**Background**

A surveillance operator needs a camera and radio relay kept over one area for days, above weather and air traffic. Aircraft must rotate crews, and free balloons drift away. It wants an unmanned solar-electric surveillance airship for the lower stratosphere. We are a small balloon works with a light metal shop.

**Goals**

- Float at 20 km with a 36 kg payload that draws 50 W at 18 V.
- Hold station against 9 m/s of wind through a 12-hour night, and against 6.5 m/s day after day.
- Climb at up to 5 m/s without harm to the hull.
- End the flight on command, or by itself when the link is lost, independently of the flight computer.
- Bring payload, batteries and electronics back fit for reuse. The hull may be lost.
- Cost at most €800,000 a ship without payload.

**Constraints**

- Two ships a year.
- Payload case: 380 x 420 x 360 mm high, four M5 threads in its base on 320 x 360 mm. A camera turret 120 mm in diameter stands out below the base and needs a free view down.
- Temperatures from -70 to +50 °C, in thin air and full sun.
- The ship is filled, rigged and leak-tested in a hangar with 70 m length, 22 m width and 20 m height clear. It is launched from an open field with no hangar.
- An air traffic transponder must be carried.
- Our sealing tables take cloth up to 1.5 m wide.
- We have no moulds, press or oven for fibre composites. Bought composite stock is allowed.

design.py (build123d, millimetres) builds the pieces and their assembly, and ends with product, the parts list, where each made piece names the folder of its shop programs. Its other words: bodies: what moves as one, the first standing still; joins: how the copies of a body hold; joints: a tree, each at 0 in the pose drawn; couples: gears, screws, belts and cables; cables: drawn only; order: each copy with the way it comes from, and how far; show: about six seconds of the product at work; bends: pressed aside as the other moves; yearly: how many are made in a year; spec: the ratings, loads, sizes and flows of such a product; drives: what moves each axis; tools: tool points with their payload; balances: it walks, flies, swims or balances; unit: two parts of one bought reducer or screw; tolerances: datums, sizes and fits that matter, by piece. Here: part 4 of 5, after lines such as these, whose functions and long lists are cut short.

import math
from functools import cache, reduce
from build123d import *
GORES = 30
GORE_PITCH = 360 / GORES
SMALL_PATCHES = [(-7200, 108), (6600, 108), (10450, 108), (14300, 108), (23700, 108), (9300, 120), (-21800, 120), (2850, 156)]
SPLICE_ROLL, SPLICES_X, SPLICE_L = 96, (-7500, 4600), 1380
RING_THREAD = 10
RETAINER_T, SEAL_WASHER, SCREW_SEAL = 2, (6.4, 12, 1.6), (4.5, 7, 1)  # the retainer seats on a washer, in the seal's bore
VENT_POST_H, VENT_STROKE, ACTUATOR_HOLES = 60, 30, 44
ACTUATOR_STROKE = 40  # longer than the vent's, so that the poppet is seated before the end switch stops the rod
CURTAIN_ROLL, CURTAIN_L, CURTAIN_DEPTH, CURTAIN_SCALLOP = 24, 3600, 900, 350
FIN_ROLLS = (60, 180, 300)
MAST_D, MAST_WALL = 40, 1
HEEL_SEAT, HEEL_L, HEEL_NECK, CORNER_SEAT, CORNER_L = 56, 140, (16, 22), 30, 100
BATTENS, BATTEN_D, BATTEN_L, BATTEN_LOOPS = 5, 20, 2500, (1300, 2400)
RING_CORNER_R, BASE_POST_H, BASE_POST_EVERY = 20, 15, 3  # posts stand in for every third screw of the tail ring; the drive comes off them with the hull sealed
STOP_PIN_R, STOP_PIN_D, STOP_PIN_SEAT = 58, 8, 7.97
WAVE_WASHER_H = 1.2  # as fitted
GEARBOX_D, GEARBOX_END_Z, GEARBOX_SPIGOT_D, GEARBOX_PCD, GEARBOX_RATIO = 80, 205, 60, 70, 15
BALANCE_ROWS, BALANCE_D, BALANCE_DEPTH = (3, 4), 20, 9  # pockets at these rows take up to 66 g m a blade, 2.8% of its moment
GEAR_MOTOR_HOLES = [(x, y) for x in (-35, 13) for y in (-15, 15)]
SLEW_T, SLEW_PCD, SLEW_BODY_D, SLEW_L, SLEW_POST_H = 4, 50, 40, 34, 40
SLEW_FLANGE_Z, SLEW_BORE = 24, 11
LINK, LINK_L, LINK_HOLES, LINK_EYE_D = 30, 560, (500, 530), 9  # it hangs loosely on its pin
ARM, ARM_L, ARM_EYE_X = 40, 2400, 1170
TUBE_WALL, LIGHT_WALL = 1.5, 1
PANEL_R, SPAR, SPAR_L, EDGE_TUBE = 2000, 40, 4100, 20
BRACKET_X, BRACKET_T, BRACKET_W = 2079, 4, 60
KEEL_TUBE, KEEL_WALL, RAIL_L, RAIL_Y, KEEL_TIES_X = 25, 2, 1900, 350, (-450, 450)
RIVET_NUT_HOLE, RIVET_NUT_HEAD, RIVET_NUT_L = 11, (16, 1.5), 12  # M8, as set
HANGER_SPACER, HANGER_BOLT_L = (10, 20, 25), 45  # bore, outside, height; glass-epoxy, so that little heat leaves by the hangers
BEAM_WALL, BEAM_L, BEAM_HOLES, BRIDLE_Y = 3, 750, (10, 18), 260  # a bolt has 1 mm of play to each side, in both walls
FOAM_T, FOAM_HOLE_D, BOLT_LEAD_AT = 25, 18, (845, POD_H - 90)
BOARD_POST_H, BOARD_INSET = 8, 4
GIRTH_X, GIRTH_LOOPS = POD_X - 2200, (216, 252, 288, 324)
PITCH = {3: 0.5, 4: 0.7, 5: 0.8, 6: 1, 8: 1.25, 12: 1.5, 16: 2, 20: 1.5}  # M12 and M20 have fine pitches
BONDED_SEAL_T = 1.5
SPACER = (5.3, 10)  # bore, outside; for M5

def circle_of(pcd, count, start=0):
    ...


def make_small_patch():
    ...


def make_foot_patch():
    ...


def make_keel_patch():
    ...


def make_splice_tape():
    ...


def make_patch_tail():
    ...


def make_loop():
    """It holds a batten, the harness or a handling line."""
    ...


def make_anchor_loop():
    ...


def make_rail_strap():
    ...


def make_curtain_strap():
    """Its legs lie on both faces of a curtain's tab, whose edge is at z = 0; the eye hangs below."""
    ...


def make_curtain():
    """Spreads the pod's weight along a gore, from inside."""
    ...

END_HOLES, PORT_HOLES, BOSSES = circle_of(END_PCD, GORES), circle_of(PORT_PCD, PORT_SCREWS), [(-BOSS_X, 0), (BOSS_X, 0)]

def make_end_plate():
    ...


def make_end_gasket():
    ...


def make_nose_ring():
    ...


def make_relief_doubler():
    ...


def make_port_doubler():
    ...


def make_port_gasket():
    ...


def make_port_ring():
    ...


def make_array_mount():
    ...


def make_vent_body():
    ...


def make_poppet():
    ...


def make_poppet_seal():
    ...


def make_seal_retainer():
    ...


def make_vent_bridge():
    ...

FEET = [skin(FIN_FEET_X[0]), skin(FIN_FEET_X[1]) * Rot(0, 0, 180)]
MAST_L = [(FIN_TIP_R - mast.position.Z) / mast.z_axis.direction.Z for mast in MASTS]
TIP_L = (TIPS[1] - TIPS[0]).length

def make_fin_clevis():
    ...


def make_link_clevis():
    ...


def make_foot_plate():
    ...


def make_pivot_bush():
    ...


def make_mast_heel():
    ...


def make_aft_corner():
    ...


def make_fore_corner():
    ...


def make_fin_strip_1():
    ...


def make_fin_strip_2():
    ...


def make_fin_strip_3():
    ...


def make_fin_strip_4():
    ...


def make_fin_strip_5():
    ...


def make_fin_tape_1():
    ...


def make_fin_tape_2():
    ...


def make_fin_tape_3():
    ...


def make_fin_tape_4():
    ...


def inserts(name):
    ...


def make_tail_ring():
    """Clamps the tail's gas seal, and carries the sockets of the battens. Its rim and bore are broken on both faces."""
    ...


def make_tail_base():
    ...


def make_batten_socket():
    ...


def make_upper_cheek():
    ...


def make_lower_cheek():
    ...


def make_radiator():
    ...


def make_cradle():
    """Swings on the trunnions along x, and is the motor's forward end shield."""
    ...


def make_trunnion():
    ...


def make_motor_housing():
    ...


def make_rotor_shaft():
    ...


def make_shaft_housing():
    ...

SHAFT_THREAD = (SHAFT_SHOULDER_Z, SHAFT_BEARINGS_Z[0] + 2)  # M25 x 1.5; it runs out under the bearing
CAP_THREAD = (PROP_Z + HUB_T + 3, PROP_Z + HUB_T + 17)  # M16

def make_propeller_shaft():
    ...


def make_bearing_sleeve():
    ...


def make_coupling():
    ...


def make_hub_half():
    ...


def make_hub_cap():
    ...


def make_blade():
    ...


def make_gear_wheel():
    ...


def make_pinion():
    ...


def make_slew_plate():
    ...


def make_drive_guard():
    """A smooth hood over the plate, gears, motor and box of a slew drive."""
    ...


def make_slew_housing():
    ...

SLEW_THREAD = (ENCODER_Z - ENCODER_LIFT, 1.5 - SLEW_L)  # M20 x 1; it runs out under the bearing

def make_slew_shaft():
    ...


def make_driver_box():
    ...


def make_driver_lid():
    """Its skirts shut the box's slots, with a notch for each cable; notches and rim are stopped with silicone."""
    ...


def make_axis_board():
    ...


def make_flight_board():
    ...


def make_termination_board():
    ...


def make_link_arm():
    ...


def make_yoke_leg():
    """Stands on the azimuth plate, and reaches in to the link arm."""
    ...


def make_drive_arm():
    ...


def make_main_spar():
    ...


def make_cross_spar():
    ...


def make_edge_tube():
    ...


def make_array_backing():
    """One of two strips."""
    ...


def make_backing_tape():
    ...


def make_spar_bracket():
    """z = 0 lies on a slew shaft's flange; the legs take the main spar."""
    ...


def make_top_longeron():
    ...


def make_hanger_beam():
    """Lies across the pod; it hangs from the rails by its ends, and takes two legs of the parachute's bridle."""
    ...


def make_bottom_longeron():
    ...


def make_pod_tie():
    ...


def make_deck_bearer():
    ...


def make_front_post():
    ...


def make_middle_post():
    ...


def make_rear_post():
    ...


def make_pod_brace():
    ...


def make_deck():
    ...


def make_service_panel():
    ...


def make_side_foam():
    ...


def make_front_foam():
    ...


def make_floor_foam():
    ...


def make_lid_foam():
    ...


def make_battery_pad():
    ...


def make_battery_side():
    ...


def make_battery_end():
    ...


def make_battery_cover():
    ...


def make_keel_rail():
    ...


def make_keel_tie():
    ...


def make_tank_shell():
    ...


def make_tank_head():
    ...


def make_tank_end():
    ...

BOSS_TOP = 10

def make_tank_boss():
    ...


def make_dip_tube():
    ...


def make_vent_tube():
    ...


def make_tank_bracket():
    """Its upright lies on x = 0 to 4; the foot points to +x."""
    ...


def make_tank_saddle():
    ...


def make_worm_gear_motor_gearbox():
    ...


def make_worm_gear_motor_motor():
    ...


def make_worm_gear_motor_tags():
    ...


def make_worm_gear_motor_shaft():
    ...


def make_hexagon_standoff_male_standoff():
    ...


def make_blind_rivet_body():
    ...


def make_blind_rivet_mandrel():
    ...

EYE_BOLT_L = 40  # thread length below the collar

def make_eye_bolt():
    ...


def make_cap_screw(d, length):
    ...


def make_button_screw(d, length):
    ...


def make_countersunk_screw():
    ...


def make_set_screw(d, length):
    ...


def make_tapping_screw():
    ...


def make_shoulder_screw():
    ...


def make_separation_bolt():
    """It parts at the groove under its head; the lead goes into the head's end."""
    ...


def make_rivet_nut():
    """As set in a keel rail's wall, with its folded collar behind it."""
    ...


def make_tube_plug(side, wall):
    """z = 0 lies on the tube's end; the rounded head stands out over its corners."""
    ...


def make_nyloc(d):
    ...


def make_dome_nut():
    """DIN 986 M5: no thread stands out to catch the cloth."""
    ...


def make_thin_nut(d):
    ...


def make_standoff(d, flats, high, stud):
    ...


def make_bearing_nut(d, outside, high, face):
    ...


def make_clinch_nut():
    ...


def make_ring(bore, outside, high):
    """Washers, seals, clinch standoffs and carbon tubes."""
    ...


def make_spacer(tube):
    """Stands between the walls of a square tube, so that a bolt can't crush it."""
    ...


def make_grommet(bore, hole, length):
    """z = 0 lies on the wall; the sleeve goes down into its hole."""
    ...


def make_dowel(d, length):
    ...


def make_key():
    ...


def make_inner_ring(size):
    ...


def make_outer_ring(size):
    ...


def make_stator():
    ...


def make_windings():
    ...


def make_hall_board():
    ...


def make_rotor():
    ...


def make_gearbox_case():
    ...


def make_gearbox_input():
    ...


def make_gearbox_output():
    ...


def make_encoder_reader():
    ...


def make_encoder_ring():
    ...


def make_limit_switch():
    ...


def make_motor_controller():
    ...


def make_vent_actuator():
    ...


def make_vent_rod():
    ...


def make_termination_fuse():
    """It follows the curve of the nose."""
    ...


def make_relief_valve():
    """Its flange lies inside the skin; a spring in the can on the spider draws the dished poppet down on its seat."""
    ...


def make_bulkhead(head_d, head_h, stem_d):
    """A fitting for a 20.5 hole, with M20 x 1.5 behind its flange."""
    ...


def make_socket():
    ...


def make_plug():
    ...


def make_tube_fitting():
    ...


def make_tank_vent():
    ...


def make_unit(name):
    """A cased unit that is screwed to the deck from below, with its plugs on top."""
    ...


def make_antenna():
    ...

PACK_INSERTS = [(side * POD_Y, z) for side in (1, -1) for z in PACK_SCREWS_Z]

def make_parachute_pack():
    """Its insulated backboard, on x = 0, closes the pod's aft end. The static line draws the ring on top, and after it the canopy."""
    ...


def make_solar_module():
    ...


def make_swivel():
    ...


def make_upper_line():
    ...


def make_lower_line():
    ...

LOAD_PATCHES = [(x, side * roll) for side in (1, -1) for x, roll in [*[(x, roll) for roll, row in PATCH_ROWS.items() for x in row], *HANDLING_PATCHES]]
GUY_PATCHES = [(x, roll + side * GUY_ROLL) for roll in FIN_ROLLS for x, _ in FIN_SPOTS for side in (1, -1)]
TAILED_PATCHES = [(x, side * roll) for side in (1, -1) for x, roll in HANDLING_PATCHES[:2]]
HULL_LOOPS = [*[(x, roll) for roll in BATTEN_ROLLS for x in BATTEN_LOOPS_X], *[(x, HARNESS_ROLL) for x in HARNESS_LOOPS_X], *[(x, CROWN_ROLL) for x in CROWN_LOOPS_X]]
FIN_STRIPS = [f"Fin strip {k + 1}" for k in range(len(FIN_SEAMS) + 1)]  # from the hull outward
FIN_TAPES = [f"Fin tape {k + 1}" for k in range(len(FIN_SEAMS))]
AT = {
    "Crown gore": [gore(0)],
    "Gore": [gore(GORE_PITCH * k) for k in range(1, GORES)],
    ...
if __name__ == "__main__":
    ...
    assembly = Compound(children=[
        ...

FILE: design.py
        *[place * make_loop() for place in AT["Patch loop"]],  # Patch loop
        *[place * make_small_patch() for place in AT["Small patch"]],  # Small patch
        *[place * make_patch_tail() for place in AT["Patch tail"]],  # Patch tail
        *[place * make_splice_tape() for place in AT["Splice tape"]],  # Splice tape
        *[place * make_small_patch() for place in AT["Guy patch"]],  # Guy patch
        *[place * make_loop() for place in AT["Hull loop"]],  # Hull loop
        *[place * make_keel_patch() for place in AT["Keel patch"]],  # Keel patch
        *[place * make_small_patch() for place in AT["Tether patch"]],  # Tether patch
        *[place * make_curtain() for place in AT["Curtain"]],  # Curtain
        *[place * make_curtain_strap() for place in AT["Curtain strap"]],  # Curtain strap
        *[place * make_anchor_loop() for place in AT["Anchor loop"]],  # Anchor loop
        *[place * make_end_plate() for place in AT["End plate"]],  # End plate
        *[place * make_end_gasket() for place in AT["End gasket"]],  # End gasket
        *[place * make_nose_ring() for place in AT["Nose ring"]],  # Nose ring
        *[place * make_cap_screw(5, 16) for place in AT["End screw"]],  # End screw
        *[place * make_bulkhead(26, 34, 18) for place in AT["Fill valve"]],  # Fill valve
        *[place * make_relief_valve() for place in AT["Relief valve"]],  # Relief valve
        *[place * make_nose_ring() for place in AT["Relief ring"]],  # Relief ring
        *[place * make_relief_doubler() for place in AT["Relief doubler"]],  # Relief doubler
        *[place * make_port_doubler() for place in AT["Port doubler"]],  # Port doubler
        *[place * make_ring(20.7, 28, BONDED_SEAL_T) for place in AT["Bonded seal"]],  # Bonded seal
        *[place * make_thin_nut(20) for place in AT["Panel nut"]],  # Panel nut
        *[place * make_port_gasket() for place in AT["Port gasket"]],  # Port gasket
        *[place * make_port_ring() for place in AT["Port ring"]],  # Port ring
        *[place * make_cap_screw(5, 16) for place in AT["Port screw"]],  # Port screw
        *[place * make_vent_body() for place in AT["Vent body"]],  # Vent body
        *[place * make_standoff(5, 8, VENT_POST_H, 16) for place in AT["Vent post"]],  # Vent post
        *[place * make_vent_bridge() for place in AT["Vent bridge"]],  # Vent bridge
        *[place * make_cap_screw(5, 12) for place in AT["Bridge screw"]],  # Bridge screw
        *[place * make_vent_actuator() for place in AT["Vent actuator"]],  # Vent actuator
        *[place * make_cap_screw(4, 8) for place in AT["Actuator screw"]],  # Actuator screw
        *[place * make_vent_rod() for place in AT["Vent actuator rod"]],  # Vent actuator rod
        *[place * make_poppet() for place in AT["Poppet"]],  # Poppet
        *[place * make_poppet_seal() for place in AT["Poppet seal"]],  # Poppet seal
        *[place * make_ring(*SEAL_WASHER) for place in AT["Seal washer"]],  # Seal washer
        *[place * make_seal_retainer() for place in AT["Seal retainer"]],  # Seal retainer
        *[place * make_ring(*SCREW_SEAL) for place in AT["Screw seal"]],  # Screw seal
        *[place * make_cap_screw(4, 16) for place in AT["Poppet screw"]],  # Poppet screw
        *[place * make_termination_fuse() for place in AT["Termination fuse"]],  # Termination fuse
        *[place * make_foot_patch() for place in AT["Foot patch"]],  # Foot patch
        *[place * make_foot_plate() for place in AT["Foot plate"]],  # Foot plate
        *[place * make_fin_clevis() for place in AT["Fin clevis"]],  # Fin clevis
        *[place * make_pivot_bush() for place in AT["Pivot bush"]],  # Pivot bush
        *[place * make_shoulder_screw() for place in AT["Pivot pin"]],  # Pivot pin
        *[place * make_nyloc(6) for place in AT["Pivot nut"]],  # Pivot nut
        *[place * make_mast_heel() for place in AT["Mast heel"]],  # Mast heel
        *[place * make_ring(MAST_D - 2 * MAST_WALL, MAST_D, MAST_L[0] - HEEL_SEAT - CORNER_SEAT) for place in AT["Aft mast"]],  # Aft mast
        *[place * make_ring(MAST_D - 2 * MAST_WALL, MAST_D, MAST_L[1] - HEEL_SEAT - CORNER_SEAT) for place in AT["Fore mast"]],  # Fore mast
        *[place * make_ring(MAST_D - 2 * MAST_WALL, MAST_D, TIP_L - 2 * CORNER_SEAT) for place in AT["Tip batten"]],  # Tip batten
        *[place * make_aft_corner() for place in AT["Aft corner"]],  # Aft corner
        *[place * make_fore_corner() for place in AT["Fore corner"]],  # Fore corner
        *[place * make_fin_strip_1() for place in AT["Fin strip 1"]],  # Fin strip 1
        *[place * make_fin_strip_2() for place in AT["Fin strip 2"]],  # Fin strip 2
        *[place * make_fin_strip_3() for place in AT["Fin strip 3"]],  # Fin strip 3
        *[place * make_fin_strip_4() for place in AT["Fin strip 4"]],  # Fin strip 4
        *[place * make_fin_strip_5() for place in AT["Fin strip 5"]],  # Fin strip 5
        *[place * make_fin_tape_1() for place in AT["Fin tape 1"]],  # Fin tape 1
        *[place * make_fin_tape_2() for place in AT["Fin tape 2"]],  # Fin tape 2
        *[place * make_fin_tape_3() for place in AT["Fin tape 3"]],  # Fin tape 3
        *[place * make_fin_tape_4() for place in AT["Fin tape 4"]],  # Fin tape 4
        *[place * make_small_patch() for place in AT["Fin patch"]],  # Fin patch
        *[place * make_anchor_loop() for place in AT["Fin loop"]],  # Fin loop
        *[place * make_tail_ring() for place in AT["Tail ring"]],  # Tail ring
        *[place * make_standoff(5, 8, BASE_POST_H, 16) for place in AT["Base post"]],  # Base post
        *[place * make_tail_base() for place in AT["Tail base"]],  # Tail base
        *[place * make_cap_screw(5, 16) for place in AT["Base screw"]],  # Base screw
        *[place * make_batten_socket() for place in AT["Batten socket"]],  # Batten socket
        *[place * make_ring(BATTEN_D - 3, BATTEN_D, BATTEN_L) for place in AT["Tail batten"]],  # Tail batten
        *[place * make_upper_cheek() for place in AT["Upper cheek"]],  # Upper cheek
        *[place * make_lower_cheek() for place in AT["Lower cheek"]],  # Lower cheek
        *[place * make_cap_screw(5, 20) for place in AT["Cheek screw"]],  # Cheek screw
        *[place * make_dowel(5, 14) for place in AT["Cheek dowel"]],  # Cheek dowel
        *[place * make_dowel(STOP_PIN_D, 18) for place in AT["Stop pin"]],  # Stop pin

        *[place * make_limit_switch() for place in AT["Limit switch"]],  # Limit switch
        *[place * make_thin_nut(8) for place in AT["Switch nut"]],  # Switch nut
        *[place * make_radiator() for place in AT["Radiator"]],  # Radiator
        *[place * make_motor_controller() for place in AT["Motor controller"]],  # Motor controller
        *[place * make_cap_screw(4, 16) for place in AT["Controller screw"]],  # Controller screw
        *[place * make_inner_ring("6804") for place in AT["Pivot bearing inner ring"]],  # Pivot bearing inner ring
        *[place * make_outer_ring("6804") for place in AT["Pivot bearing outer ring"]],  # Pivot bearing outer ring
        *[place * make_trunnion() for place in AT["Trunnion"]],  # Trunnion
        *[place * make_cradle() for place in AT["Cradle"]],  # Cradle
        *[place * make_motor_housing() for place in AT["Motor housing"]],  # Motor housing
        *[place * make_cap_screw(5, 50) for place in AT["Motor screw"]],  # Motor screw
        *[place * make_stator() for place in AT["Motor stator"]],  # Motor stator
        *[place * make_windings() for place in AT["Motor windings"]],  # Motor windings
        *[place * make_hall_board() for place in AT["Motor Hall board"]],  # Motor Hall board
        *[place * make_rotor() for place in AT["Motor rotor"]],  # Motor rotor
        *[place * make_rotor_shaft() for place in AT["Rotor shaft"]],  # Rotor shaft
        *[place * make_inner_ring("6002") for place in AT["Motor bearing inner ring"]],  # Motor bearing inner ring
        *[place * make_outer_ring("6002") for place in AT["Motor bearing outer ring"]],  # Motor bearing outer ring
        *[place * make_ring(25.5, 31.4, WAVE_WASHER_H) for place in AT["Wave washer"]],  # Wave washer
        *[place * make_gearbox_case() for place in AT["Gearbox case"]],  # Gearbox case
        *[place * make_gearbox_input() for place in AT["Gearbox input"]],  # Gearbox input
        *[place * make_gearbox_output() for place in AT["Gearbox output"]],  # Gearbox output
        *[place * make_cap_screw(5, 20) for place in AT["Gearbox screw"]],  # Gearbox screw
        *[place * make_coupling() for place in AT["Coupling"]],  # Coupling
        *[place * make_set_screw(5, 8) for place in AT["Coupling set screw"]],  # Coupling set screw
        *[place * make_key() for place in AT["Shaft key"]],  # Shaft key
        *[place * make_shaft_housing() for place in AT["Shaft housing"]],  # Shaft housing
        *[place * make_cap_screw(6, 20) for place in AT["Shaft housing screw"]],  # Shaft housing screw
        *[place * make_propeller_shaft() for place in AT["Propeller shaft"]],  # Propeller shaft
        *[place * make_inner_ring("7005") for place in AT["Shaft bearing inner ring"]],  # Shaft bearing inner ring
        *[place * make_outer_ring("7005") for place in AT["Shaft bearing outer ring"]],  # Shaft bearing outer ring
        *[place * make_bearing_sleeve() for place in AT["Bearing sleeve"]],  # Bearing sleeve
        *[place * make_bearing_nut(25, 38, 7, 31.5) for place in AT["Shaft lock nut"]],  # Shaft lock nut
        *[place * make_hub_half() for place in AT["Hub half"]],  # Hub half
        *[place * make_blade() for place in AT["Propeller blade"]],  # Propeller blade
        *[place * make_dowel(BALANCE_D - 0.5, BALANCE_DEPTH - 0.5) for place in AT["Balance plug"]],  # Balance plug
        *[place * make_cap_screw(6, 55) for place in AT["Hub screw"]],  # Hub screw
        *[place * make_cap_screw(5, 55) for place in AT["Root bolt"]],  # Root bolt
        *[place * make_nyloc(5) for place in AT["Root nut"]],  # Root nut
        *[place * make_hub_cap() for place in AT["Hub cap"]],  # Hub cap
        *[place * make_gear_wheel() for place in AT["Gear wheel"]],  # Gear wheel
        *[place * make_countersunk_screw() for place in AT["Wheel screw"]],  # Wheel screw
        *[place * make_pinion() for place in AT["Pinion"]],  # Pinion
        *[place * make_set_screw(4, 6) for place in AT["Pinion set screw"]],  # Pinion set screw
        *[place * make_worm_gear_motor_gearbox() for place in AT["Gear motor case"]],  # Gear motor case
        *[place * make_worm_gear_motor_motor() for place in AT["Gear motor"]],  # Gear motor
        *[place * make_worm_gear_motor_tags() for place in AT["Gear motor tags"]],  # Gear motor tags
        *[place * make_worm_gear_motor_shaft() for place in AT["Gear motor shaft"]],  # Gear motor shaft
        *[place * make_button_screw(4, 8) for place in AT["Gear motor screw"]],  # Gear motor screw
        *[place * make_encoder_reader() for place in AT["Encoder reader"]],  # Encoder reader
        *[place * make_encoder_ring() for place in AT["Encoder ring"]],  # Encoder ring
        *[place * make_set_screw(4, 6) for place in AT["Encoder set screw"]],  # Encoder set screw
        *[place * make_cap_screw(3, 12) for place in AT["Reader screw"]],  # Reader screw
        *[place * make_hexagon_standoff_male_standoff() for place in AT["Reader post"]],  # Reader post
        *[place * make_slew_plate() for place in AT["Slew plate"]],  # Slew plate
        *[place * make_slew_housing() for place in AT["Slew housing"]],  # Slew housing
        *[place * make_button_screw(4, 12) for place in AT["Slew housing screw"]],  # Slew housing screw
        *[place * make_slew_shaft() for place in AT["Slew shaft"]],  # Slew shaft
        *[place * make_bearing_nut(20, 32, 6, 23.5) for place in AT["Slew lock nut"]],  # Slew lock nut
        *[place * make_drive_guard() for place in AT["Drive guard"]],  # Drive guard
        *[place * make_tapping_screw() for place in AT["Guard screw"]],  # Guard screw
        *[place * make_grommet(7, 10, 10) for place in AT["Motor grommet"]],  # Motor grommet
        *[place * make_grommet(SLEW_BORE, 14, ARM - 0.2) for place in AT["Arm grommet"]],  # Arm grommet
        *[place * make_grommet(SLEW_BORE, 14, BRACKET_T - 0.2) for place in AT["Bracket grommet"]],  # Bracket grommet
        *[place * make_cap_screw(5, 8) for place in AT["Arm screw"]],  # Arm screw
        *[place * make_cap_screw(5, 10) for place in AT["Flange screw"]],  # Flange screw
        *[place * make_driver_box() for place in AT["Driver box"]],  # Driver box
        *[place * make_driver_lid() for place in AT["Driver lid"]],  # Driver lid
        *[place * make_axis_board() for place in AT["Axis board"]],  # Axis board
        *[place * make_tapping_screw() for place in AT["Lid screw"]],  # Lid screw
        *[place * make_cap_screw(4, 8) for place in AT["Box screw"]],  # Box screw
        *[place * make_array_mount() for place in AT["Array mount"]],  # Array mount
        *[place * make_socket() for place in AT["Array feedthrough"]],  # Array feedthrough
        *[place * make_plug() for place in AT["Array plug"]],  # Array plug
        *[place * make_bulkhead(24, 46, 22) for place in AT["Pressure transmitter"]],  # Pressure transmitter
        *[place * make_link_clevis() for place in AT["Link clevis"]],  # Link clevis
        *[place * make_link_arm() for place in AT["Link arm"]],  # Link arm
        *[place * make_yoke_leg() for place in AT["Yoke leg"]],  # Yoke leg
        *[place * make_cap_screw(5, 16) for place in AT["Yoke foot screw"]],  # Yoke foot screw
        *[place * make_nyloc(5) for place in AT["Yoke foot nut"]],  # Yoke foot nut
        *[place * make_cap_screw(5, 45) for place in AT["Yoke bolt"]],  # Yoke bolt
        *[place * make_spacer(LINK) for place in AT["Link spacer"]],  # Link spacer
        *[place * make_dome_nut() for place in AT["Yoke nut"]],  # Yoke nut
        *[place * make_drive_arm() for place in AT["Drive arm"]],  # Drive arm
        *[place * make_upper_line() for place in AT["Upper line"]],  # Upper line
        *[place * make_lower_line() for place in AT["Lower line"]],  # Lower line
        *[place * make_cap_screw(5, 50) for place in AT["Arm bolt"]],  # Arm bolt
        *[place * make_spacer(ARM) for place in AT["Arm spacer"]],  # Arm spacer
        *[place * make_dome_nut() for place in AT["Arm nut"]],  # Arm nut
        *[place * make_cap_screw(5, 16) for place in AT["Eye screw"]],  # Eye screw
        *[place * make_nyloc(5) for place in AT["Eye nut"]],  # Eye nut
        *[place * make_swivel() for place in AT["Swivel"]],  # Swivel
        *[place * make_cap_screw(5, 20) for place in AT["Swivel screw"]],  # Swivel screw
        *[place * make_dome_nut() for place in AT["Swivel nut"]],  # Swivel nut
        *[place * make_spar_bracket() for place in AT["Spar bracket"]],  # Spar bracket
        *[place * make_cap_screw(5, 55) for place in AT["Spar bolt"]],  # Spar bolt
        *[place * make_spacer(SPAR) for place in AT["Spar spacer"]],  # Spar spacer
        *[place * make_dome_nut() for place in AT["Spar nut"]],  # Spar nut
        *[place * make_main_spar() for place in AT["Main spar"]],  # Main spar
        *[place * make_cross_spar() for place in AT["Cross spar"]],  # Cross spar
        *[place * make_edge_tube() for place in AT["Edge tube"]],  # Edge tube
        *[place * make_tube_plug(SPAR, TUBE_WALL) for place in AT["Tube plug"]],  # Tube plug
        *[place * make_array_backing() for place in AT["Array backing"]],  # Array backing
        *[place * make_backing_tape() for place in AT["Backing tape"]],  # Backing tape
        *[place * make_solar_module() for place in AT["Solar module"]],  # Solar module
        *[place * make_keel_rail() for place in AT["Keel rail"]],  # Keel rail
        *[place * make_keel_tie() for place in AT["Keel tie"]],  # Keel tie
        *[place * make_rail_strap() for place in AT["Rail strap"]],  # Rail strap
        *[place * make_rivet_nut() for place in AT["Rivet nut"]],  # Rivet nut
        *[place * make_ring(*HANGER_SPACER) for place in AT["Hanger spacer"]],  # Hanger spacer
        *[place * make_separation_bolt() for place in AT["Separation bolt"]],  # Separation bolt
        *[place * make_hanger_beam() for place in AT["Hanger beam"]],  # Hanger beam
        *[place * make_tube_plug(KEEL_TUBE, BEAM_WALL) for place in AT["Beam plug"]],  # Beam plug
        *[place * make_eye_bolt() for place in AT["Bridle eye"]],  # Bridle eye
        *[place * make_nyloc(8) for place in AT["Bridle nut"]],  # Bridle nut
        *[place * make_top_longeron() for place in AT["Top longeron"]],  # Top longeron
        *[place * make_bottom_longeron() for place in AT["Bottom longeron"]],  # Bottom longeron
        *[place * make_pod_tie() for place in AT["Pod tie"]],  # Pod tie
        *[place * make_deck_bearer() for place in AT["Deck bearer"]],  # Deck bearer
        *[place * make_rear_post() for place in AT["Rear post"]],  # Rear post
        *[place * make_middle_post() for place in AT["Middle post"]],  # Middle post
        *[place * make_front_post() for place in AT["Front post"]],  # Front post
        *[place * make_pod_brace() for place in AT["Pod brace"]],  # Pod brace
        *[place * make_deck() for place in AT["Deck"]],  # Deck
        *[place * make_service_panel() for place in AT["Service panel"]],  # Service panel
        *[place * make_blind_rivet_body() for place in AT["Rivet"]],  # Rivet
        *[place * make_blind_rivet_mandrel() for place in AT["Rivet mandrel"]],  # Rivet mandrel
        *[place * make_bulkhead(40, 34, 22) for place in AT["Stop button"]],  # Stop button
        *[place * make_bulkhead(24, 40, 18) for place in AT["Safety plug"]],  # Safety plug
        *[place * make_socket() for place in AT["Ground socket"]],  # Ground socket
        *[place * make_bulkhead(14, 40, 10) for place in AT["Dump outlet"]],  # Dump outlet
        *[place * make_bulkhead(22, 44, 18) for place in AT["Hose coupling"]],  # Hose coupling
        *[place * make_socket() for place in AT["Harness socket"]],  # Harness socket
        *[place * make_plug() for place in AT["Harness plug"]],  # Harness plug
        *[place * make_unit("Payload") for place in AT["Payload"]],  # Payload
        *[place * make_unit("Battery") for place in AT["Battery"]],  # Battery
        *[place * make_battery_pad() for place in AT["Battery pad"]],  # Battery pad
        *[place * make_ring(*SPACER, FOAM_T) for place in AT["Battery spacer"]],  # Battery spacer
        *[place * make_cap_screw(5, 35) for place in AT["Battery screw"]],  # Battery screw
        *[place * make_battery_side() for place in AT["Battery side"]],  # Battery side
        *[place * make_battery_end() for place in AT["Battery end"]],  # Battery end
        *[place * make_battery_cover() for place in AT["Battery cover"]],  # Battery cover
        *[place * make_unit("Solar charger") for place in AT["Solar charger"]],  # Solar charger
        *[place * make_unit("DC converter") for place in AT["DC converter"]],  # DC converter
        *[place * make_unit("Contactor") for place in AT["Contactor"]],  # Contactor
        *[place * make_unit("Transponder") for place in AT["Transponder"]],  # Transponder
        *[place * make_unit("Satellite modem") for place in AT["Satellite modem"]],  # Satellite modem
        *[place * make_unit("Navigation unit") for place in AT["Navigation unit"]],  # Navigation unit
        *[place * make_unit("Termination battery") for place in AT["Termination battery"]],  # Termination battery
        *[place * make_unit("Termination receiver") for place in AT["Termination receiver"]],  # Termination receiver
        *[place * make_unit("Ballast pump") for place in AT["Ballast pump"]],  # Ballast pump
        *[place * make_unit("Ballast valve") for place in AT["Ballast valve"]],  # Ballast valve
        *[place * make_unit("Ballast valve") for place in AT["Tail ballast valve"]],  # Tail ballast valve
        *[place * make_unit("Ballast valve") for place in AT["Tail ballast pump"]],  # Tail ballast pump
        *[place * make_cap_screw(5, 12) for place in AT["Tail unit screw"]],  # Tail unit screw
        *[place * make_cap_screw(5, 10) for place in AT["Unit screw"]],  # Unit screw
        *[place * make_antenna() for place in AT["Antenna"]],  # Antenna
        *[place * make_antenna() for place in AT["Command antenna"]],  # Command antenna
        *[place * make_thin_nut(12) for place in AT["Antenna nut"]],  # Antenna nut
        *[place * make_clinch_nut() for place in AT["Clinch nut"]],  # Clinch nut
        *[place * make_ring(3, 4.2, BOARD_POST_H) for place in AT["Board standoff"]],  # Board standoff
        *[place * make_flight_board() for place in AT["Flight board"]],  # Flight board
        *[place * make_termination_board() for place in AT["Termination board"]],  # Termination board
        *[place * make_cap_screw(3, 6) for place in AT["Board screw"]],  # Board screw
        *[place * make_tank_head() for place in AT["Tank head"]],  # Tank head
        *[place * make_tank_shell() for place in AT["Tank shell"]],  # Tank shell
        *[place * make_tank_end() for place in AT["Tank end"]],  # Tank end
        *[place * make_tank_boss() for place in AT["Tank boss"]],  # Tank boss
        *[place * make_dip_tube() for place in AT["Dip tube"]],  # Dip tube
        *[place * make_vent_tube() for place in AT["Vent tube"]],  # Vent tube
        *[place * make_tube_fitting() for place in AT["Tank fitting"]],  # Tank fitting
        *[place * make_tank_vent() for place in AT["Tank vent"]],  # Tank vent
        *[place * make_tank_bracket() for place in AT["Tank bracket"]],  # Tank bracket
        *[place * make_cap_screw(5, 16) for place in AT["Bracket screw"]],  # Bracket screw
        *[place * make_nyloc(5) for place in AT["Bracket nut"]],  # Bracket nut
        *[place * make_tank_saddle() for place in AT["Tank saddle"]],  # Tank saddle
        *[place * make_parachute_pack() for place in AT["Parachute pack"]],  # Parachute pack
        *[place * make_cap_screw(5, 12) for place in AT["Pack screw"]],  # Pack screw
        *[place * make_side_foam() for place in AT["Side foam"]],  # Side foam
        *[place * make_front_foam() for place in AT["Front foam"]],  # Front foam
        *[place * make_floor_foam() for place in AT["Floor foam"]],  # Floor foam
        *[place * make_lid_foam() for place in AT["Lid foam"]],  # Lid foam
    ])

# ================================================================ product
HULL = "#c6c6c3 fabric"
AL, HARD_AL, SHEET, TUBE, STAINLESS, STEEL = "aluminium 6061-T6", "aluminium 7075-T6", "aluminium 5052-H32", "aluminium 6063-T6", "stainless steel 303", "steel C45"
MOTOR = "frameless torque motor 85 x 23, bore 51, 2.4 N m, Hall sensors, wound for 96 V and 4500 rpm"
GEARBOX = "planetary gearbox 80 mm, two stages, 15:1, 110 N m, clamp input 14, keyed shaft 20, grease for -70 C"
SHAFT_BEARING = "angular contact ball bearing 7005, 25 x 47 x 12, shielded, low-temperature grease"
PIVOT_BEARING = "deep groove ball bearing 6804, 20 x 32 x 7, C4, shielded, low-temperature grease"
MOTOR_BEARING = "deep groove ball bearing 6002, 15 x 32 x 9, C4, shielded, low-temperature grease"
GEAR_MOTOR = "worm gear motor 24 V 10 rpm, 3.5 N m, 58 x 40, shaft 8 mm, grease for -70 C"
ENCODER = "magnetic encoder ring and reader 41, bore 15, absolute 18 bit"
ACTUATOR = f"electric linear actuator 18 V, 200 N, 5 mm/s, stroke {ACTUATOR_STROKE}, with potentiometer and end switches, grease for -70 C"
VALVE = "solenoid valve for liquid, normally closed, 18 V 5 W, fluorosilicone seals, 8 mm ports"
RIVET = "blind rivet 4 x 8, dome, aluminium, grip 3 to 5"
PUMP = "gear pump with non-return valve and 3 bar relief, 0.3 l/min, 8 mm ports, 18 V 10 W"
FEEDTHROUGH_NAME = "hermetic feedthrough M20x1.5 with keyed plug, 8 pins, 250 V, 20 A"
HARNESS_PLUG = "pull-away circular connector M20x1.5, socket and keyed plug, 12 pins, 250 V, 40 A, one each of key codes N, A and B"  # tail, crown, nose fuse: no plug enters another's socket


def thread(male, d, pitch, start, end):
    return {"male": male, "d": d, "pitch": pitch, "from": list(start), "to": list(end)}


M20 = [thread(True, 20, 1.5, (0, 0, 0), (0, 0, -22))]


def standoff_threads(d, high, stud):
    return [thread(True, d, PITCH[d], (0, 0, 0), (0, 0, -stud)), thread(False, d, PITCH[d], (0, 0, high), (0, 0, high - 2.4 * d))]


def made(folder, material, finish="aluminium", **words):
    return {"folder": folder, "material": material, "finish": finish, **words}


def standard(name):
    return {"bought": name, "finish": "stainless steel"}


def bought(name, finish, grams, threads=()):
    return {"bought": name, "finish": finish, "grams": grams, **({"threads": threads} if threads else {})}


def dome_nut():
    return bought("self-locking domed cap nut DIN986 M5, stainless", "stainless steel", 1.9, [thread(False, 5, 0.8, (0, 0, 0), (0, 0, 9.2))])


def carbon(d, wall, length):
    return {**bought(f"carbon fibre tube {d} x {wall}, {length:.0f} long", "#202022 plastic", round(math.pi * (d - wall) * wall * length * 0.00155)), "material": "carbon fibre"}


def unit(key, name, finish, grams):
    return bought(name, finish, grams, [thread(False, 5, 0.8, (x, y, 0), (x, y, 10)) for x, y in inserts(key)])


PIECES = {
    "Crown gore": made("crown_gore", "fabric", HULL),
    "Gore": made("gore", "fabric", HULL),
    "Seam tape": made("seam_tape", "fabric", "#9c9c99 fabric"),
    "Load patch": made("load_patch", "fabric", "#5c5c5e fabric"),
    "Patch loop": made("loop", "fabric", "#303032 fabric"),
    "Small patch": made("small_patch", "fabric", "#8e8e8e fabric"),
    "Patch tail": made("patch_tail", "fabric", "#5c5c5e fabric"),
    "Splice tape": made("splice_tape", "fabric", "#b4b4b1 fabric"),
    "Guy patch": made("small_patch", "fabric", HULL),
    "Hull loop": made("loop", "fabric", HULL),
    "Keel patch": made("keel_patch", "fabric", HULL),
    "Tether patch": made("small_patch", "fabric", HULL),
    "Curtain": made("curtain", "fabric", HULL),
    "Curtain strap": made("curtain_strap", "fabric", HULL),
    "Anchor loop": made("anchor_loop", "fabric", HULL),
    "End plate": made("end_plate", AL, "#6e2a26 paint"),
    "End gasket": made("end_gasket", "silicone", "red rubber"),
    "Nose ring": made("nose_ring", AL, "#6e2a26 paint"),
    "End screw": standard("ISO4762 M5x16"),
    "Fill valve": bought("helium fill valve with check and cap, bulkhead M20x1.5", "aluminium", 45, M20),
    "Relief valve": bought("spring-loaded aerostat relief valve, bore 200, opens at 12 hPa and fully at 15, flange 290", "aluminium", 2100, [thread(False, 5, 0.8, (x, y, 0), (x, y, -RING_THREAD)) for x, y in END_HOLES]),
    "Relief ring": made("nose_ring", AL, "#6e2a26 paint"),
    "Relief doubler": made("relief_doubler", "fabric", HULL),
    "Port doubler": made("port_doubler", "fabric", HULL),
    "Bonded seal": bought("bonded seal M20, 20.7 x 28 x 1.5, silicone", "zinc steel", 3),
    "Panel nut": bought("hex lock nut M20x1.5, 24 across flats, 3 high", "nickel", 5, [thread(False, 20, 1.5, (0, 0, 0), (0, 0, 3))]),
    "Port gasket": made("port_gasket", "silicone", "red rubber"),
    "Port ring": made("port_ring", AL),
    "Port screw": standard("ISO4762 M5x16"),
    "Vent body": made("vent_body", AL),
    "Vent post": bought("male-female hexagon standoff M5 x 60 + 16, 8 across flats, stainless", "stainless steel", 26, standoff_threads(5, VENT_POST_H, 16)),
    "Vent bridge": made("vent_bridge", AL),
    "Bridge screw": standard("ISO4762 M5x12"),
    "Vent actuator": bought(ACTUATOR, "black plastic", 130),
    "Actuator screw": standard("ISO4762 M4x8"),
    "Vent actuator rod": bought(ACTUATOR, "stainless steel", 30, [thread(False, 4, 0.7, (0, 0, 0), (0, 0, 10))]),
    "Poppet": made("poppet", AL),
    "Poppet seal": made("poppet_seal", "silicone", "red rubber"),
    "Seal washer": standard("ISO7089 M6"),
    "Seal retainer": made("seal_retainer", SHEET),
    "Screw seal": bought("bonded seal M4, 4.5 x 7 x 1, silicone", "zinc steel", 0.15),
    "Poppet screw": standard("ISO4762 M4x16"),
    "Termination fuse": bought("flexible pyrotechnic hull cutting fuse 1300 mm with electric igniter, 2 ohm, fires at 1.2 A", "#b4b4b0 plastic", 300),
    "Foot patch": made("foot_patch", "fabric", HULL),
    "Foot plate": made("foot_plate", SHEET),
    "Fin clevis": made("fin_clevis", SHEET),
    "Pivot bush": made("pivot_bush", "phosphor bronze", "bronze"),
    "Pivot pin": bought("shoulder screw 8 x 40, M6, ISO 7379, stainless", "stainless steel", 23, [thread(True, 6, 1, (0, 0, 0), (0, 0, -11))]),
    "Pivot nut": standard("ISO7040 M6"),
    "Mast heel": made("mast_heel", "PA12", "white plastic"),
    "Aft mast": carbon(40, 1, MAST_L[0] - HEEL_SEAT - CORNER_SEAT),
    "Fore mast": carbon(40, 1, MAST_L[1] - HEEL_SEAT - CORNER_SEAT),
    "Tip batten": carbon(40, 1, TIP_L - 2 * CORNER_SEAT),
    "Aft corner": made("aft_corner", "PA12", "white plastic"),
    "Fore corner": made("fore_corner", "PA12", "white plastic"),
    **{name: made(name.lower().replace(" ", "_"), "fabric", "#eceef8 fabric") for name in [*FIN_STRIPS, *FIN_TAPES]},
    "Fin patch": made("small_patch", "fabric", "#b4b6c4 fabric"),
    "Fin loop": made("anchor_loop", "fabric", "#b4b6c4 fabric"),
    "Tail ring": made("tail_ring", AL),
    "Base post": bought("male-female hexagon standoff M5 x 15 + 16, 8 across flats, stainless", "stainless steel", 7, standoff_threads(5, BASE_POST_H, 16)),
    "Tail base": made("tail_base", AL),
    "Base screw": standard("ISO4762 M5x16"),
    "Batten socket": made("batten_socket", AL),
    "Tail batten": carbon(BATTEN_D, 1.5, BATTEN_L),
    "Upper cheek": made("upper_cheek", AL),
    "Lower cheek": made("lower_cheek", AL),
    "Cheek screw": standard("ISO4762 M5x20"),
    "Cheek dowel": standard("ISO2338 5x14"),
    "Stop pin": standard("ISO2338 8x18"),
    "Limit switch": bought("inductive proximity switch M8x1, 10 to 30 V, 2 mm on all metals", "nickel", 12, [thread(True, 8, 1, (0, 0, 0), (0, 0, 26))]),
    "Switch nut": standard("ISO4035 M8x1"),
    "Radiator": made("radiator", SHEET, "white paint"),
    "Motor controller": bought("brushless motor controller 120 V, 15 A, 40 A peak, Hall inputs, RS-485, with cold-start heater", "dark grey paint", 420),
    "Controller screw": standard("ISO4762 M4x16"),
    "Pivot bearing inner ring": bought(PIVOT_BEARING, "steel", 6),
    "Pivot bearing outer ring": bought(PIVOT_BEARING, "steel", 12),
    "Trunnion": made("trunnion", STAINLESS, "stainless steel"),
    "Cradle": made("cradle", AL),
    "Motor housing": made("motor_housing", AL, "black anodised aluminium"),
    "Motor screw": standard("ISO4762 M5x50"),
    "Motor stator": bought(MOTOR, "steel", 291),
    "Motor windings": bought(MOTOR, "copper", 170),
    "Motor Hall board": bought(MOTOR, "green plastic", 4),
    "Motor rotor": bought(MOTOR, "nickel", 191),
    "Rotor shaft": made("rotor_shaft", STAINLESS, "stainless steel"),
    "Motor bearing inner ring": bought(MOTOR_BEARING, "steel", 10),
    "Motor bearing outer ring": bought(MOTOR_BEARING, "steel", 21),
    "Wave washer": bought("wave spring washer 25.5 x 31.4 for a 32 mm bearing, free height 2.5", "spring steel", 1),
    "Gearbox case": bought(GEARBOX, "dark grey paint", 1700, [thread(False, 6, 1, (x, y, GEARBOX_END_Z), (x, y, GEARBOX_END_Z - 12)) for x, y in circle_of(GEARBOX_PCD, 4, 45)]),
    "Gearbox input": bought(GEARBOX, "steel", 280),
    "Gearbox output": bought(GEARBOX, "steel", 720),
    "Gearbox screw": standard("ISO4762 M5x20"),
    "Coupling": made("coupling", STEEL, "blackened steel"),
    "Coupling set screw": standard("ISO4026 M5x8"),
    "Shaft key": bought("parallel key DIN6885 A 6 x 6 x 22, steel C45", "steel", 5.8),
    "Shaft housing": made("shaft_housing", AL),
    "Shaft housing screw": standard("ISO4762 M6x20"),
    "Propeller shaft": made("propeller_shaft", HARD_AL, threads=[thread(True, 16, 2, (0, 0, CAP_THREAD[0]), (0, 0, CAP_THREAD[1])), thread(True, 25, 1.5, (0, 0, SHAFT_THREAD[0]), (0, 0, SHAFT_THREAD[1]))]),
    "Shaft bearing inner ring": bought(SHAFT_BEARING, "steel", 28),
    "Shaft bearing outer ring": bought(SHAFT_BEARING, "steel", 52),
    "Bearing sleeve": made("bearing_sleeve", AL),
    "Shaft lock nut": bought("self-locking bearing nut KM5, M25x1.5", "steel", 28, [thread(False, 25, 1.5, (0, 0, 0), (0, 0, 7))]),
    "Hub half": made("hub_half", AL),
    "Propeller blade": made("blade", "spruce", "#d8d8d6 paint"),
    "Balance plug": bought("propeller balance plug 19.5 x 8.5, lead or hardwood, cut to weight", "#d8d8d6 paint", 12),
    "Hub screw": standard("ISO4762 M6x55"),
    "Root bolt": standard("ISO4762 M5x55"),
    "Root nut": standard("ISO7040 M5"),
    "Hub cap": made("hub_cap", AL, threads=[thread(False, 16, 2, (0, 0, 0), (0, 0, 21))]),
    "Gear wheel": made("gear_wheel", HARD_AL, "dark grey anodised aluminium"),
    "Wheel screw": standard("ISO10642 M5x16"),
    "Pinion": made("pinion", STAINLESS, "stainless steel"),
    "Pinion set screw": standard("ISO4026 M4x6"),
    "Gear motor case": bought(GEAR_MOTOR, "zinc alloy", 230, [thread(False, 4, 0.7, (x, y, 0), (x, y, -6)) for x, y in GEAR_MOTOR_HOLES]),
    "Gear motor": bought(GEAR_MOTOR, "nickel", 160),
    "Gear motor tags": bought(GEAR_MOTOR, "brass", 0.22),
    "Gear motor shaft": bought(GEAR_MOTOR, "steel", 18.7),
    "Gear motor screw": standard("ISO7380 M4x8"),
    "Encoder reader": bought(ENCODER, "zinc", 34),
    "Encoder ring": bought(ENCODER, "blackened steel", 112, [thread(False, 4, 0.7, (13.5, 0, 14), (7.5, 0, 14)), thread(False, 4, 0.7, (0, 13.5, 14), (0, 7.5, 14))]),
    "Encoder set screw": standard("ISO4026 M4x6"),
    "Reader screw": standard("ISO4762 M3x12"),
    "Reader post": bought("male-female hexagon standoff M3 x 40 + 6, 5.5 across flats, brass", "brass", 8.91, [thread(True, 3, 0.5, (0, 0, -0.75), (0, 0, -6)), thread(False, 3, 0.5, (0, 0, SLEW_POST_H), (0, 0, SLEW_POST_H - 6))]),
    "Slew plate": made("slew_plate", AL),
    "Slew housing": made("slew_housing", AL),
    "Slew housing screw": standard("ISO7380 M4x12"),
    "Slew shaft": made("slew_shaft", STAINLESS, "stainless steel", threads=[thread(True, 20, 1, (0, 0, SLEW_THREAD[0]), (0, 0, SLEW_THREAD[1]))]),
    "Slew lock nut": bought("self-locking bearing nut KM4, M20x1", "steel", 19, [thread(False, 20, 1, (0, 0, 0), (0, 0, 6))]),
    "Drive guard": made("drive_guard", "PA12", "white plastic"),
    "Guard screw": standard("TAPPING 2.9x9.5"),
    "Motor grommet": {**bought("silicone cable grommet for a 10 mm hole, bore 7", "black rubber", 1), "material": "silicone"},
    "Arm grommet": {**bought("silicone cable sleeve grommet for a 14 mm hole, bore 11, 40 long", "black rubber", 3), "material": "silicone"},
    "Bracket grommet": {**bought("silicone cable grommet for a 14 mm hole, bore 11", "black rubber", 1), "material": "silicone"},
    "Arm screw": standard("ISO4762 M5x8"),
    "Flange screw": standard("ISO4762 M5x10"),
    "Driver box": made("driver_box", "PA12", "light grey plastic"),
    "Driver lid": made("driver_lid", "PA12", "light grey plastic"),
    "Axis board": made("axis_board", "FR4", "green"),
    "Lid screw": standard("TAPPING 2.9x9.5"),
    "Box screw": standard("ISO4762 M4x8"),
    "Array mount": made("array_mount", AL),
    "Array feedthrough": bought(FEEDTHROUGH_NAME, "nickel", 60, M20),
    "Array plug": bought(FEEDTHROUGH_NAME, "black plastic", 40),
    "Pressure transmitter": bought("differential pressure transmitter 0 to 25 hPa, 18 V 0.2 W, RS-485, bulkhead M20x1.5", "stainless steel", 90, M20),
    "Link clevis": made("link_clevis", SHEET),
    "Link arm": made("link_arm", TUBE),
    "Yoke leg": made("yoke_leg", SHEET),
    "Yoke foot screw": standard("ISO4762 M5x16"),
    "Yoke foot nut": standard("ISO7040 M5"),
    "Yoke bolt": standard("ISO4762 M5x45"),
    "Link spacer": bought("aluminium spacer 5.3 x 10 x 27", "aluminium", 4.1),
    "Yoke nut": dome_nut(),
    "Drive arm": made("drive_arm", TUBE),
    "Upper line": bought("aramid rigging line 3 mm with swaged eyes, 4.4 m", "#c8b060 plastic", 50),
    "Lower line": bought("aramid rigging line 3 mm with swaged eyes, 5 m", "#c8b060 plastic", 55),
    "Arm bolt": standard("ISO4762 M5x50"),
    "Arm spacer": bought("aluminium spacer 5.3 x 10 x 37", "aluminium", 5.6),
    "Arm nut": dome_nut(),
    "Eye screw": standard("ISO4762 M5x16"),
    "Eye nut": standard("ISO7040 M5"),
    "Swivel": bought("ball-bearing rigging swivel, 2 kN", "stainless steel", 90),
    "Swivel screw": standard("ISO4762 M5x20"),
    "Swivel nut": dome_nut(),
    "Spar bracket": made("spar_bracket", SHEET),
    "Spar bolt": standard("ISO4762 M5x55"),
    "Spar spacer": bought("aluminium spacer 5.3 x 10 x 37", "aluminium", 5.6),
    "Spar nut": dome_nut(),
    "Main spar": made("main_spar", TUBE),
    "Cross spar": made("cross_spar", TUBE),
    "Edge tube": made("edge_tube", TUBE),
    "Tube plug": {**bought("domed end plug for tube 40 x 40 x 1.5", "black plastic", 11), "material": "polyethylene"},
    "Array backing": made("array_backing", "fabric", "white fabric"),
    "Backing tape": made("backing_tape", "fabric", "white fabric"),
    "Solar module": bought("flexible thin-film solar module 30 V, 105 W above the air, 680 x 680", "#141c3c plastic", 480),
    "Keel rail": made("keel_rail", TUBE),
    "Keel tie": made("keel_tie", TUBE),
    "Rail strap": made("rail_strap", "fabric", HULL),
    "Rivet nut": {**bought("blind rivet nut M8, flat head, sheet 0.5-3, steel", "zinc steel", 6.73, [thread(False, 8, 1.25, (0, 0, -4), (0, 0, -RIVET_NUT_L))]), "set": True},
    "Hanger spacer": bought("glass-epoxy spacer 10 x 20 x 25", "#a8b478 plastic", 11),
    "Separation bolt": bought("pyrotechnic separation bolt M8x45 that parts at its head, 2 ohm, fires at 1.2 A", "stainless steel", 70, [thread(True, 8, 1.25, (0, 0, -2), (0, 0, -HANGER_BOLT_L))]),
    "Hanger beam": made("hanger_beam", TUBE),
    "Beam plug": {**bought("domed end plug for tube 25 x 25 x 3", "black plastic", 5), "material": "polyethylene"},
    "Bridle eye": bought("eye bolt with long shank M8x40, 140 kg, stainless A2", "stainless steel", 57, [thread(True, 8, 1.25, (0, 0, 0), (0, 0, -EYE_BOLT_L))]),
    "Bridle nut": standard("ISO7040 M8"),
    "Top longeron": made("top_longeron", TUBE),
    "Bottom longeron": made("bottom_longeron", TUBE),
    "Pod tie": made("pod_tie", TUBE),
    "Deck bearer": made("deck_bearer", TUBE),
    "Rear post": made("rear_post", TUBE),
    "Middle post": made("middle_post", TUBE),
    "Front post": made("front_post", TUBE),
    "Pod brace": made("pod_brace", TUBE),
    "Deck": made("deck", SHEET),
    "Service panel": made("service_panel", SHEET),
    "Rivet": {**bought(RIVET, "aluminium", 0.33), "set": True},
    "Rivet mandrel": {**bought(RIVET, "zinc steel", 0.37), "set": True},
    "Stop button": bought("emergency stop button, latching, 2 NC contacts 10 A, bulkhead M20x1.5", "red plastic", 60, M20),
    "Safety plug": bought("termination safety plug and socket, bulkhead M20x1.5", "orange plastic", 50, M20),
    "Ground socket": bought("circular socket M20x1.5, 8 pins, 250 V, 20 A", "nickel", 45, M20),
    "Dump outlet": bought("bulkhead nozzle M20x1.5 for 8 mm tube", "aluminium", 25, M20),
    "Hose coupling": bought("dry-break pull-away coupling for 8 mm tube, bulkhead M20x1.5", "aluminium", 50, M20),
    "Harness socket": bought(HARNESS_PLUG, "nickel", 45, M20),
    "Harness plug": bought(HARNESS_PLUG, "black plastic", 40),
    "Payload": unit("Payload", "imaging and radio relay payload in an insulated case, 18 V 50 W", "#dcdcd8 paint", 36000),
    "Battery": unit("Battery", "lithium-ion battery 48 V 58 Ah with protection, thermistor and heater", "#30507c plastic", 14000),
    "Battery pad": made("battery_pad", "foam", "white foam"),
    "Battery spacer": bought("glass-epoxy spacer 5.3 x 10 x 25", "#a8b478 plastic", 2.6),
    "Battery screw": standard("ISO4762 M5x35"),
    "Battery side": made("battery_side", "foam", "white foam"),
    "Battery end": made("battery_end", "foam", "white foam"),
    "Battery cover": made("battery_cover", "foam", "white foam"),
    "Solar charger": unit("Solar charger", "tracking solar charger 250 V in, 96 V 15 A out", "dark grey paint", 1600),
    "DC converter": unit("DC converter", "DC converter 96 V to 18 V, 20 A, fused", "aluminium", 650),
    "Contactor": unit("Contactor", "DC contactor 150 V 50 A with 30 A fuse and bus current sensor, coil 18 V 4 W", "black plastic", 450),
    "Transponder": unit("Transponder", "air traffic transponder, 18 V 6 W", "gold", 350),
    "Satellite modem": unit("Satellite modem", "satellite modem with built-in antenna, 18 V 5 W", "dark grey paint", 450),
    "Navigation unit": unit("Navigation unit", "satellite navigation, compass and attitude sensor, 5 V 1 W", "red paint", 120),
    "Termination battery": unit("Termination battery", "lithium sulphur dioxide primary battery 12 V 3.5 Ah, pulses of 5 A down to -55 C, with protection", "yellow plastic", 230),
    "Termination receiver": unit("Termination receiver", "command receiver, 5 V 0.2 W", "orange paint", 70),
    "Ballast pump": unit("Ballast pump", f"{PUMP}, DC motor", "dark grey paint", 600),
    "Ballast valve": unit("Ballast valve", VALVE, "black plastic", 190),
    "Tail ballast valve": unit("Ballast valve", VALVE, "black plastic", 190),
    "Tail ballast pump": unit("Ballast valve", f"{PUMP}, brushless motor and driver, RS-485", "dark grey paint", 260),
    "Tail unit screw": standard("ISO4762 M5x12"),
    "Unit screw": standard("ISO4762 M5x10"),
    "Antenna": bought("transponder rod antenna 120 mm, bulkhead M12x1.5 with coaxial socket", "black plastic", 45, [thread(True, 12, 1.5, (0, 0, 0), (0, 0, -11))]),
    "Command antenna": bought("UHF rod antenna 120 mm, bulkhead M12x1.5 with coaxial socket", "black plastic", 45, [thread(True, 12, 1.5, (0, 0, 0), (0, 0, -11))]),
    "Antenna nut": standard("ISO4035 M12x1.5"),
    "Clinch nut": standard("CLINCH M4"),
    "Board standoff": standard("STANDOFF M3x8"),
    "Flight board": made("flight_board", "FR4", "green"),
    "Termination board": made("termination_board", "FR4", "red"),
    "Board screw": standard("ISO4762 M3x6"),
    "Tank head": made("tank_head", SHEET),
    "Tank shell": made("tank_shell", SHEET),
    "Tank end": made("tank_end", SHEET),
    "Tank boss": made("tank_boss", AL, threads=[thread(True, 20, 1.5, (0, 0, 1), (0, 0, BOSS_TOP)), thread(False, 12, 1.5, (0, 0, BOSS_TOP), (0, 0, -2))]),
    "Dip tube": made("dip_tube", SHEET),
    "Vent tube": made("vent_tube", SHEET),
    "Tank fitting": bought("push-in fitting M12x1.5 for 8 mm tube", "nickel", 18, [thread(True, 12, 1.5, (0, 0, 0), (0, 0, -8))]),
    "Tank vent": bought("open breather with sintered filter, M12x1.5", "nickel", 22, [thread(True, 12, 1.5, (0, 0, 0), (0, 0, -8))]),
    "Tank bracket": made("tank_bracket", SHEET),
    "Bracket screw": standard("ISO4762 M5x16"),
    "Bracket nut": standard("ISO7040 M5"),
    "Tank saddle": made("tank_saddle", "foam", "white foam"),
    "Parachute pack": bought("static-line recovery parachute for 170 kg with four-leg bridle, packed on an insulated backboard", "#e2e2de fabric", 10000, [thread(False, 5, 0.8, (0, y, z), (-14, y, z)) for y, z in PACK_INSERTS]),
    "Pack screw": standard("ISO4762 M5x12"),
    "Side foam": made("side_foam", "foam", "white foam"),
    "Front foam": made("front_foam", "foam", "white foam"),
    "Floor foam": made("floor_foam", "foam", "white foam"),
    "Lid foam": made("lid_foam", "foam", "white foam"),
}


def copies(*names):
    """Copies by name: "Pinion" is all of them, "Pinion-2" one, and "Wheel screw-5..8" a run."""
    out = []
    for name in names:
        piece, _, numbers = name.rpartition("-")
        first, _, last = numbers.partition("..")
        out += [f"{piece}-{k}" for k in range(int(first), int(last or first) + 1)] if piece else [f"{name}-{k + 1}" for k in range(len(AT[name]))]
    return out


def nth(name, k, each=1):
    """The k-th set of so many copies, from 0."""
    return f"{name}-{k * each + 1}..{(k + 1) * each}"


def place_of(copy):
    piece, _, number = copy.rpartition("-")
    return AT[piece][int(number) - 1]


def point(frame, *xyz):
    return [round(v, 3) for v in (frame * Pos(*xyz or (0, 0, 0))).position]


def way(frame, xyz=(0, 0, 1)):
    return [round(v, 7) for v in (frame * Pos(*xyz)).position - frame.position]


def gore_name(roll):
    k = round(roll / GORE_PITCH) % GORES
    return f"Gore-{k}" if k else "Crown gore-1"


def pairs(these, those, how):
    """Joins copy to copy; the shorter list is spread over the longer."""
    a, b = copies(these), copies(those)
    count = max(len(a), len(b))
    return [[a[k * len(a) // count], b[k * len(b) // count], how] for k in range(count)]


def on_gores(name, rolls):
    return [[copy, gore_name(roll), "glue"] for copy, roll in zip(copies(name), rolls, strict=True)]


def output_side(k):
    """What turns with the k-th geared axis."""
    return [nth("Gear wheel", k), nth("Wheel screw", k, 4), nth("Encoder ring", k), nth("Encoder set screw", k, 2)]


def gear_motor(k):
    return [nth(name, k) for name in ("Gear motor case", "Gear motor", "Gear motor tags")]


def fixed_side(k):
    return [*gear_motor(k), nth("Gear motor screw", k, 4), nth("Encoder reader", k), nth("Reader screw", k, 2), nth("Reader post", k - 1, 2),
            nth("Driver box", k), nth("Driver lid", k), nth("Axis board", k), nth("Lid screw", k, 4), nth("Box screw", k, 2)]


def slew_fixed(k):
    return [nth("Slew plate", k), nth("Slew housing", k), nth("Slew housing screw", k, 4), nth("Pivot bearing outer ring", k + 1, 2), nth("Drive guard", k), nth("Guard screw", k, 4)]


def slew_turning(k):
    return [nth("Slew shaft", k), nth("Slew lock nut", k), nth("Pivot bearing inner ring", k + 1, 2)]


GEARED_NAMES = ("steering", "array azimuth", "array elevation")
BODIES = {
    "hull": ["Crown gore-1"],
    **{f"fin {k + 1}": copies(*[nth(name, k) for name in ("Aft mast", "Fore mast", "Tip batten", "Aft corner", "Fore corner", *FIN_STRIPS, *FIN_TAPES)], nth("Mast heel", k, 2), nth("Pivot bush", k, 2), nth("Fin patch", k, 4), nth("Fin loop", k, 4)) for k in range(3)},
    "poppet": copies("Vent actuator rod", "Poppet", "Poppet seal", "Seal washer", "Seal retainer", "Screw seal", "Poppet screw"),
    "drive": copies("Cradle", "Trunnion", "Pivot bearing inner ring-1..2", *output_side(0), "Motor housing", "Motor screw", "Motor stator", "Motor windings", "Motor Hall board", "Motor bearing outer ring",
                    "Wave washer", "Motor grommet", "Gearbox case", "Gearbox screw", "Shaft housing", "Shaft housing screw", "Shaft bearing outer ring"),
    "rotor": copies("Motor rotor", "Rotor shaft", "Motor bearing inner ring", "Gearbox input"),
    "propeller": copies("Gearbox output", "Coupling", "Coupling set screw", "Shaft key", "Propeller shaft", "Shaft bearing inner ring", "Bearing sleeve", "Shaft lock nut", "Hub half", "Propeller blade",
                        "Balance plug", "Hub screw", "Root bolt", "Root nut", "Hub cap"),
    "link": copies("Link arm", "Yoke leg", "Yoke foot screw", "Yoke foot nut", "Yoke bolt", "Link spacer", "Yoke nut", *slew_fixed(0), *fixed_side(1)),
    "array yoke": copies(*slew_turning(0), *output_side(1), "Arm screw", "Arm grommet", "Drive arm", "Upper line", "Lower line", "Arm bolt", "Arm spacer", "Arm nut", "Eye screw", "Eye nut", "Swivel", "Swivel screw", "Swivel nut",
                         "Tube plug-1..2", *slew_fixed(1), *slew_fixed(2), *fixed_side(2)),
    "panel": copies(*slew_turning(1), *slew_turning(2), *output_side(2), "Flange screw", "Bracket grommet", "Spar bracket", "Spar bolt", "Spar spacer", "Spar nut", "Main spar", "Cross spar", "Edge tube", "Array backing", "Backing tape", "Solar module",
                    "Tube plug-3..4"),
    **{f"{name} pinion": copies(nth("Pinion", k), nth("Pinion set screw", k), nth("Gear motor shaft", k)) for k, name in enumerate(GEARED_NAMES)},
}

# Screws without a self-locking nut go in with thread locker; dowels, stop pin, trunnions and the bearings' outer rings with retaining compound.
JOINS = [
    *[[f"Seam tape-{k + 1}", gore_name(GORE_PITCH * (k + side)), "glue"] for k in range(GORES) for side in (0, 1)],
    *on_gores("Load patch", [roll for _, roll in LOAD_PATCHES]), *pairs("Patch loop", "Load patch", "sew"),

    *on_gores("Small patch", [roll for _, roll in SMALL_PATCHES]), *on_gores("Guy patch", [roll for _, roll in GUY_PATCHES]),
    *on_gores("Patch tail", [roll for _, roll in TAILED_PATCHES]), *on_gores("Splice tape", [SPLICE_ROLL] * 2), *on_gores("Port doubler", [0, 0]), *on_gores("Relief doubler", [0]),
    *pairs("Anchor loop-1..12", "Guy patch", "sew"), *pairs("Anchor loop-13..20", "Keel patch-2", "sew"), *pairs("Anchor loop-21", "Tether patch", "sew"), *pairs("Anchor loop-22", "Keel patch-1", "sew"),
    *pairs("Curtain strap", "Curtain", "sew"), *pairs("Fin loop", "Fin patch", "sew"),
    *on_gores("Hull loop", [*[roll for _, roll in HULL_LOOPS], *GIRTH_LOOPS]), *on_gores("Keel patch", [180, 180]), *on_gores("Tether patch", [180]),
    *on_gores("Curtain", [CURTAIN_ROLL, -CURTAIN_ROLL]), *on_gores("Termination fuse", [0]), *on_gores("Foot patch", [roll for roll in FIN_ROLLS for _ in FEET]),
    *pairs("Foot plate", "Foot patch", "glue"), *pairs("Fin clevis", "Foot plate", "weld"), *pairs("Pivot bush", "Mast heel", "glue"),
    *[[f"{mast}-{k + 1}", f"Mast heel-{2 * k + end}", "glue"] for k in range(3) for end, mast in ((1, "Aft mast"), (2, "Fore mast"))],
    *pairs("Aft mast", "Aft corner", "glue"), *pairs("Fore mast", "Fore corner", "glue"), *pairs("Tip batten", "Aft corner", "glue"), *pairs("Tip batten", "Fore corner", "glue"),
    *[join for name in FIN_STRIPS for join in pairs(name, "Aft mast", "glue")], *[join for name in FIN_STRIPS[2:] for join in pairs(name, "Fore mast", "glue")],
    *pairs(FIN_STRIPS[4], "Tip batten", "glue"), *pairs("Fin patch", FIN_STRIPS[3], "glue"),
    *[join for k, tape in enumerate(FIN_TAPES) for name in FIN_STRIPS[k:k + 2] for join in pairs(tape, name, "glue")],
    *pairs("Batten socket", "Tail ring", "weld"), *pairs("Tail batten", "Batten socket", "glue"),
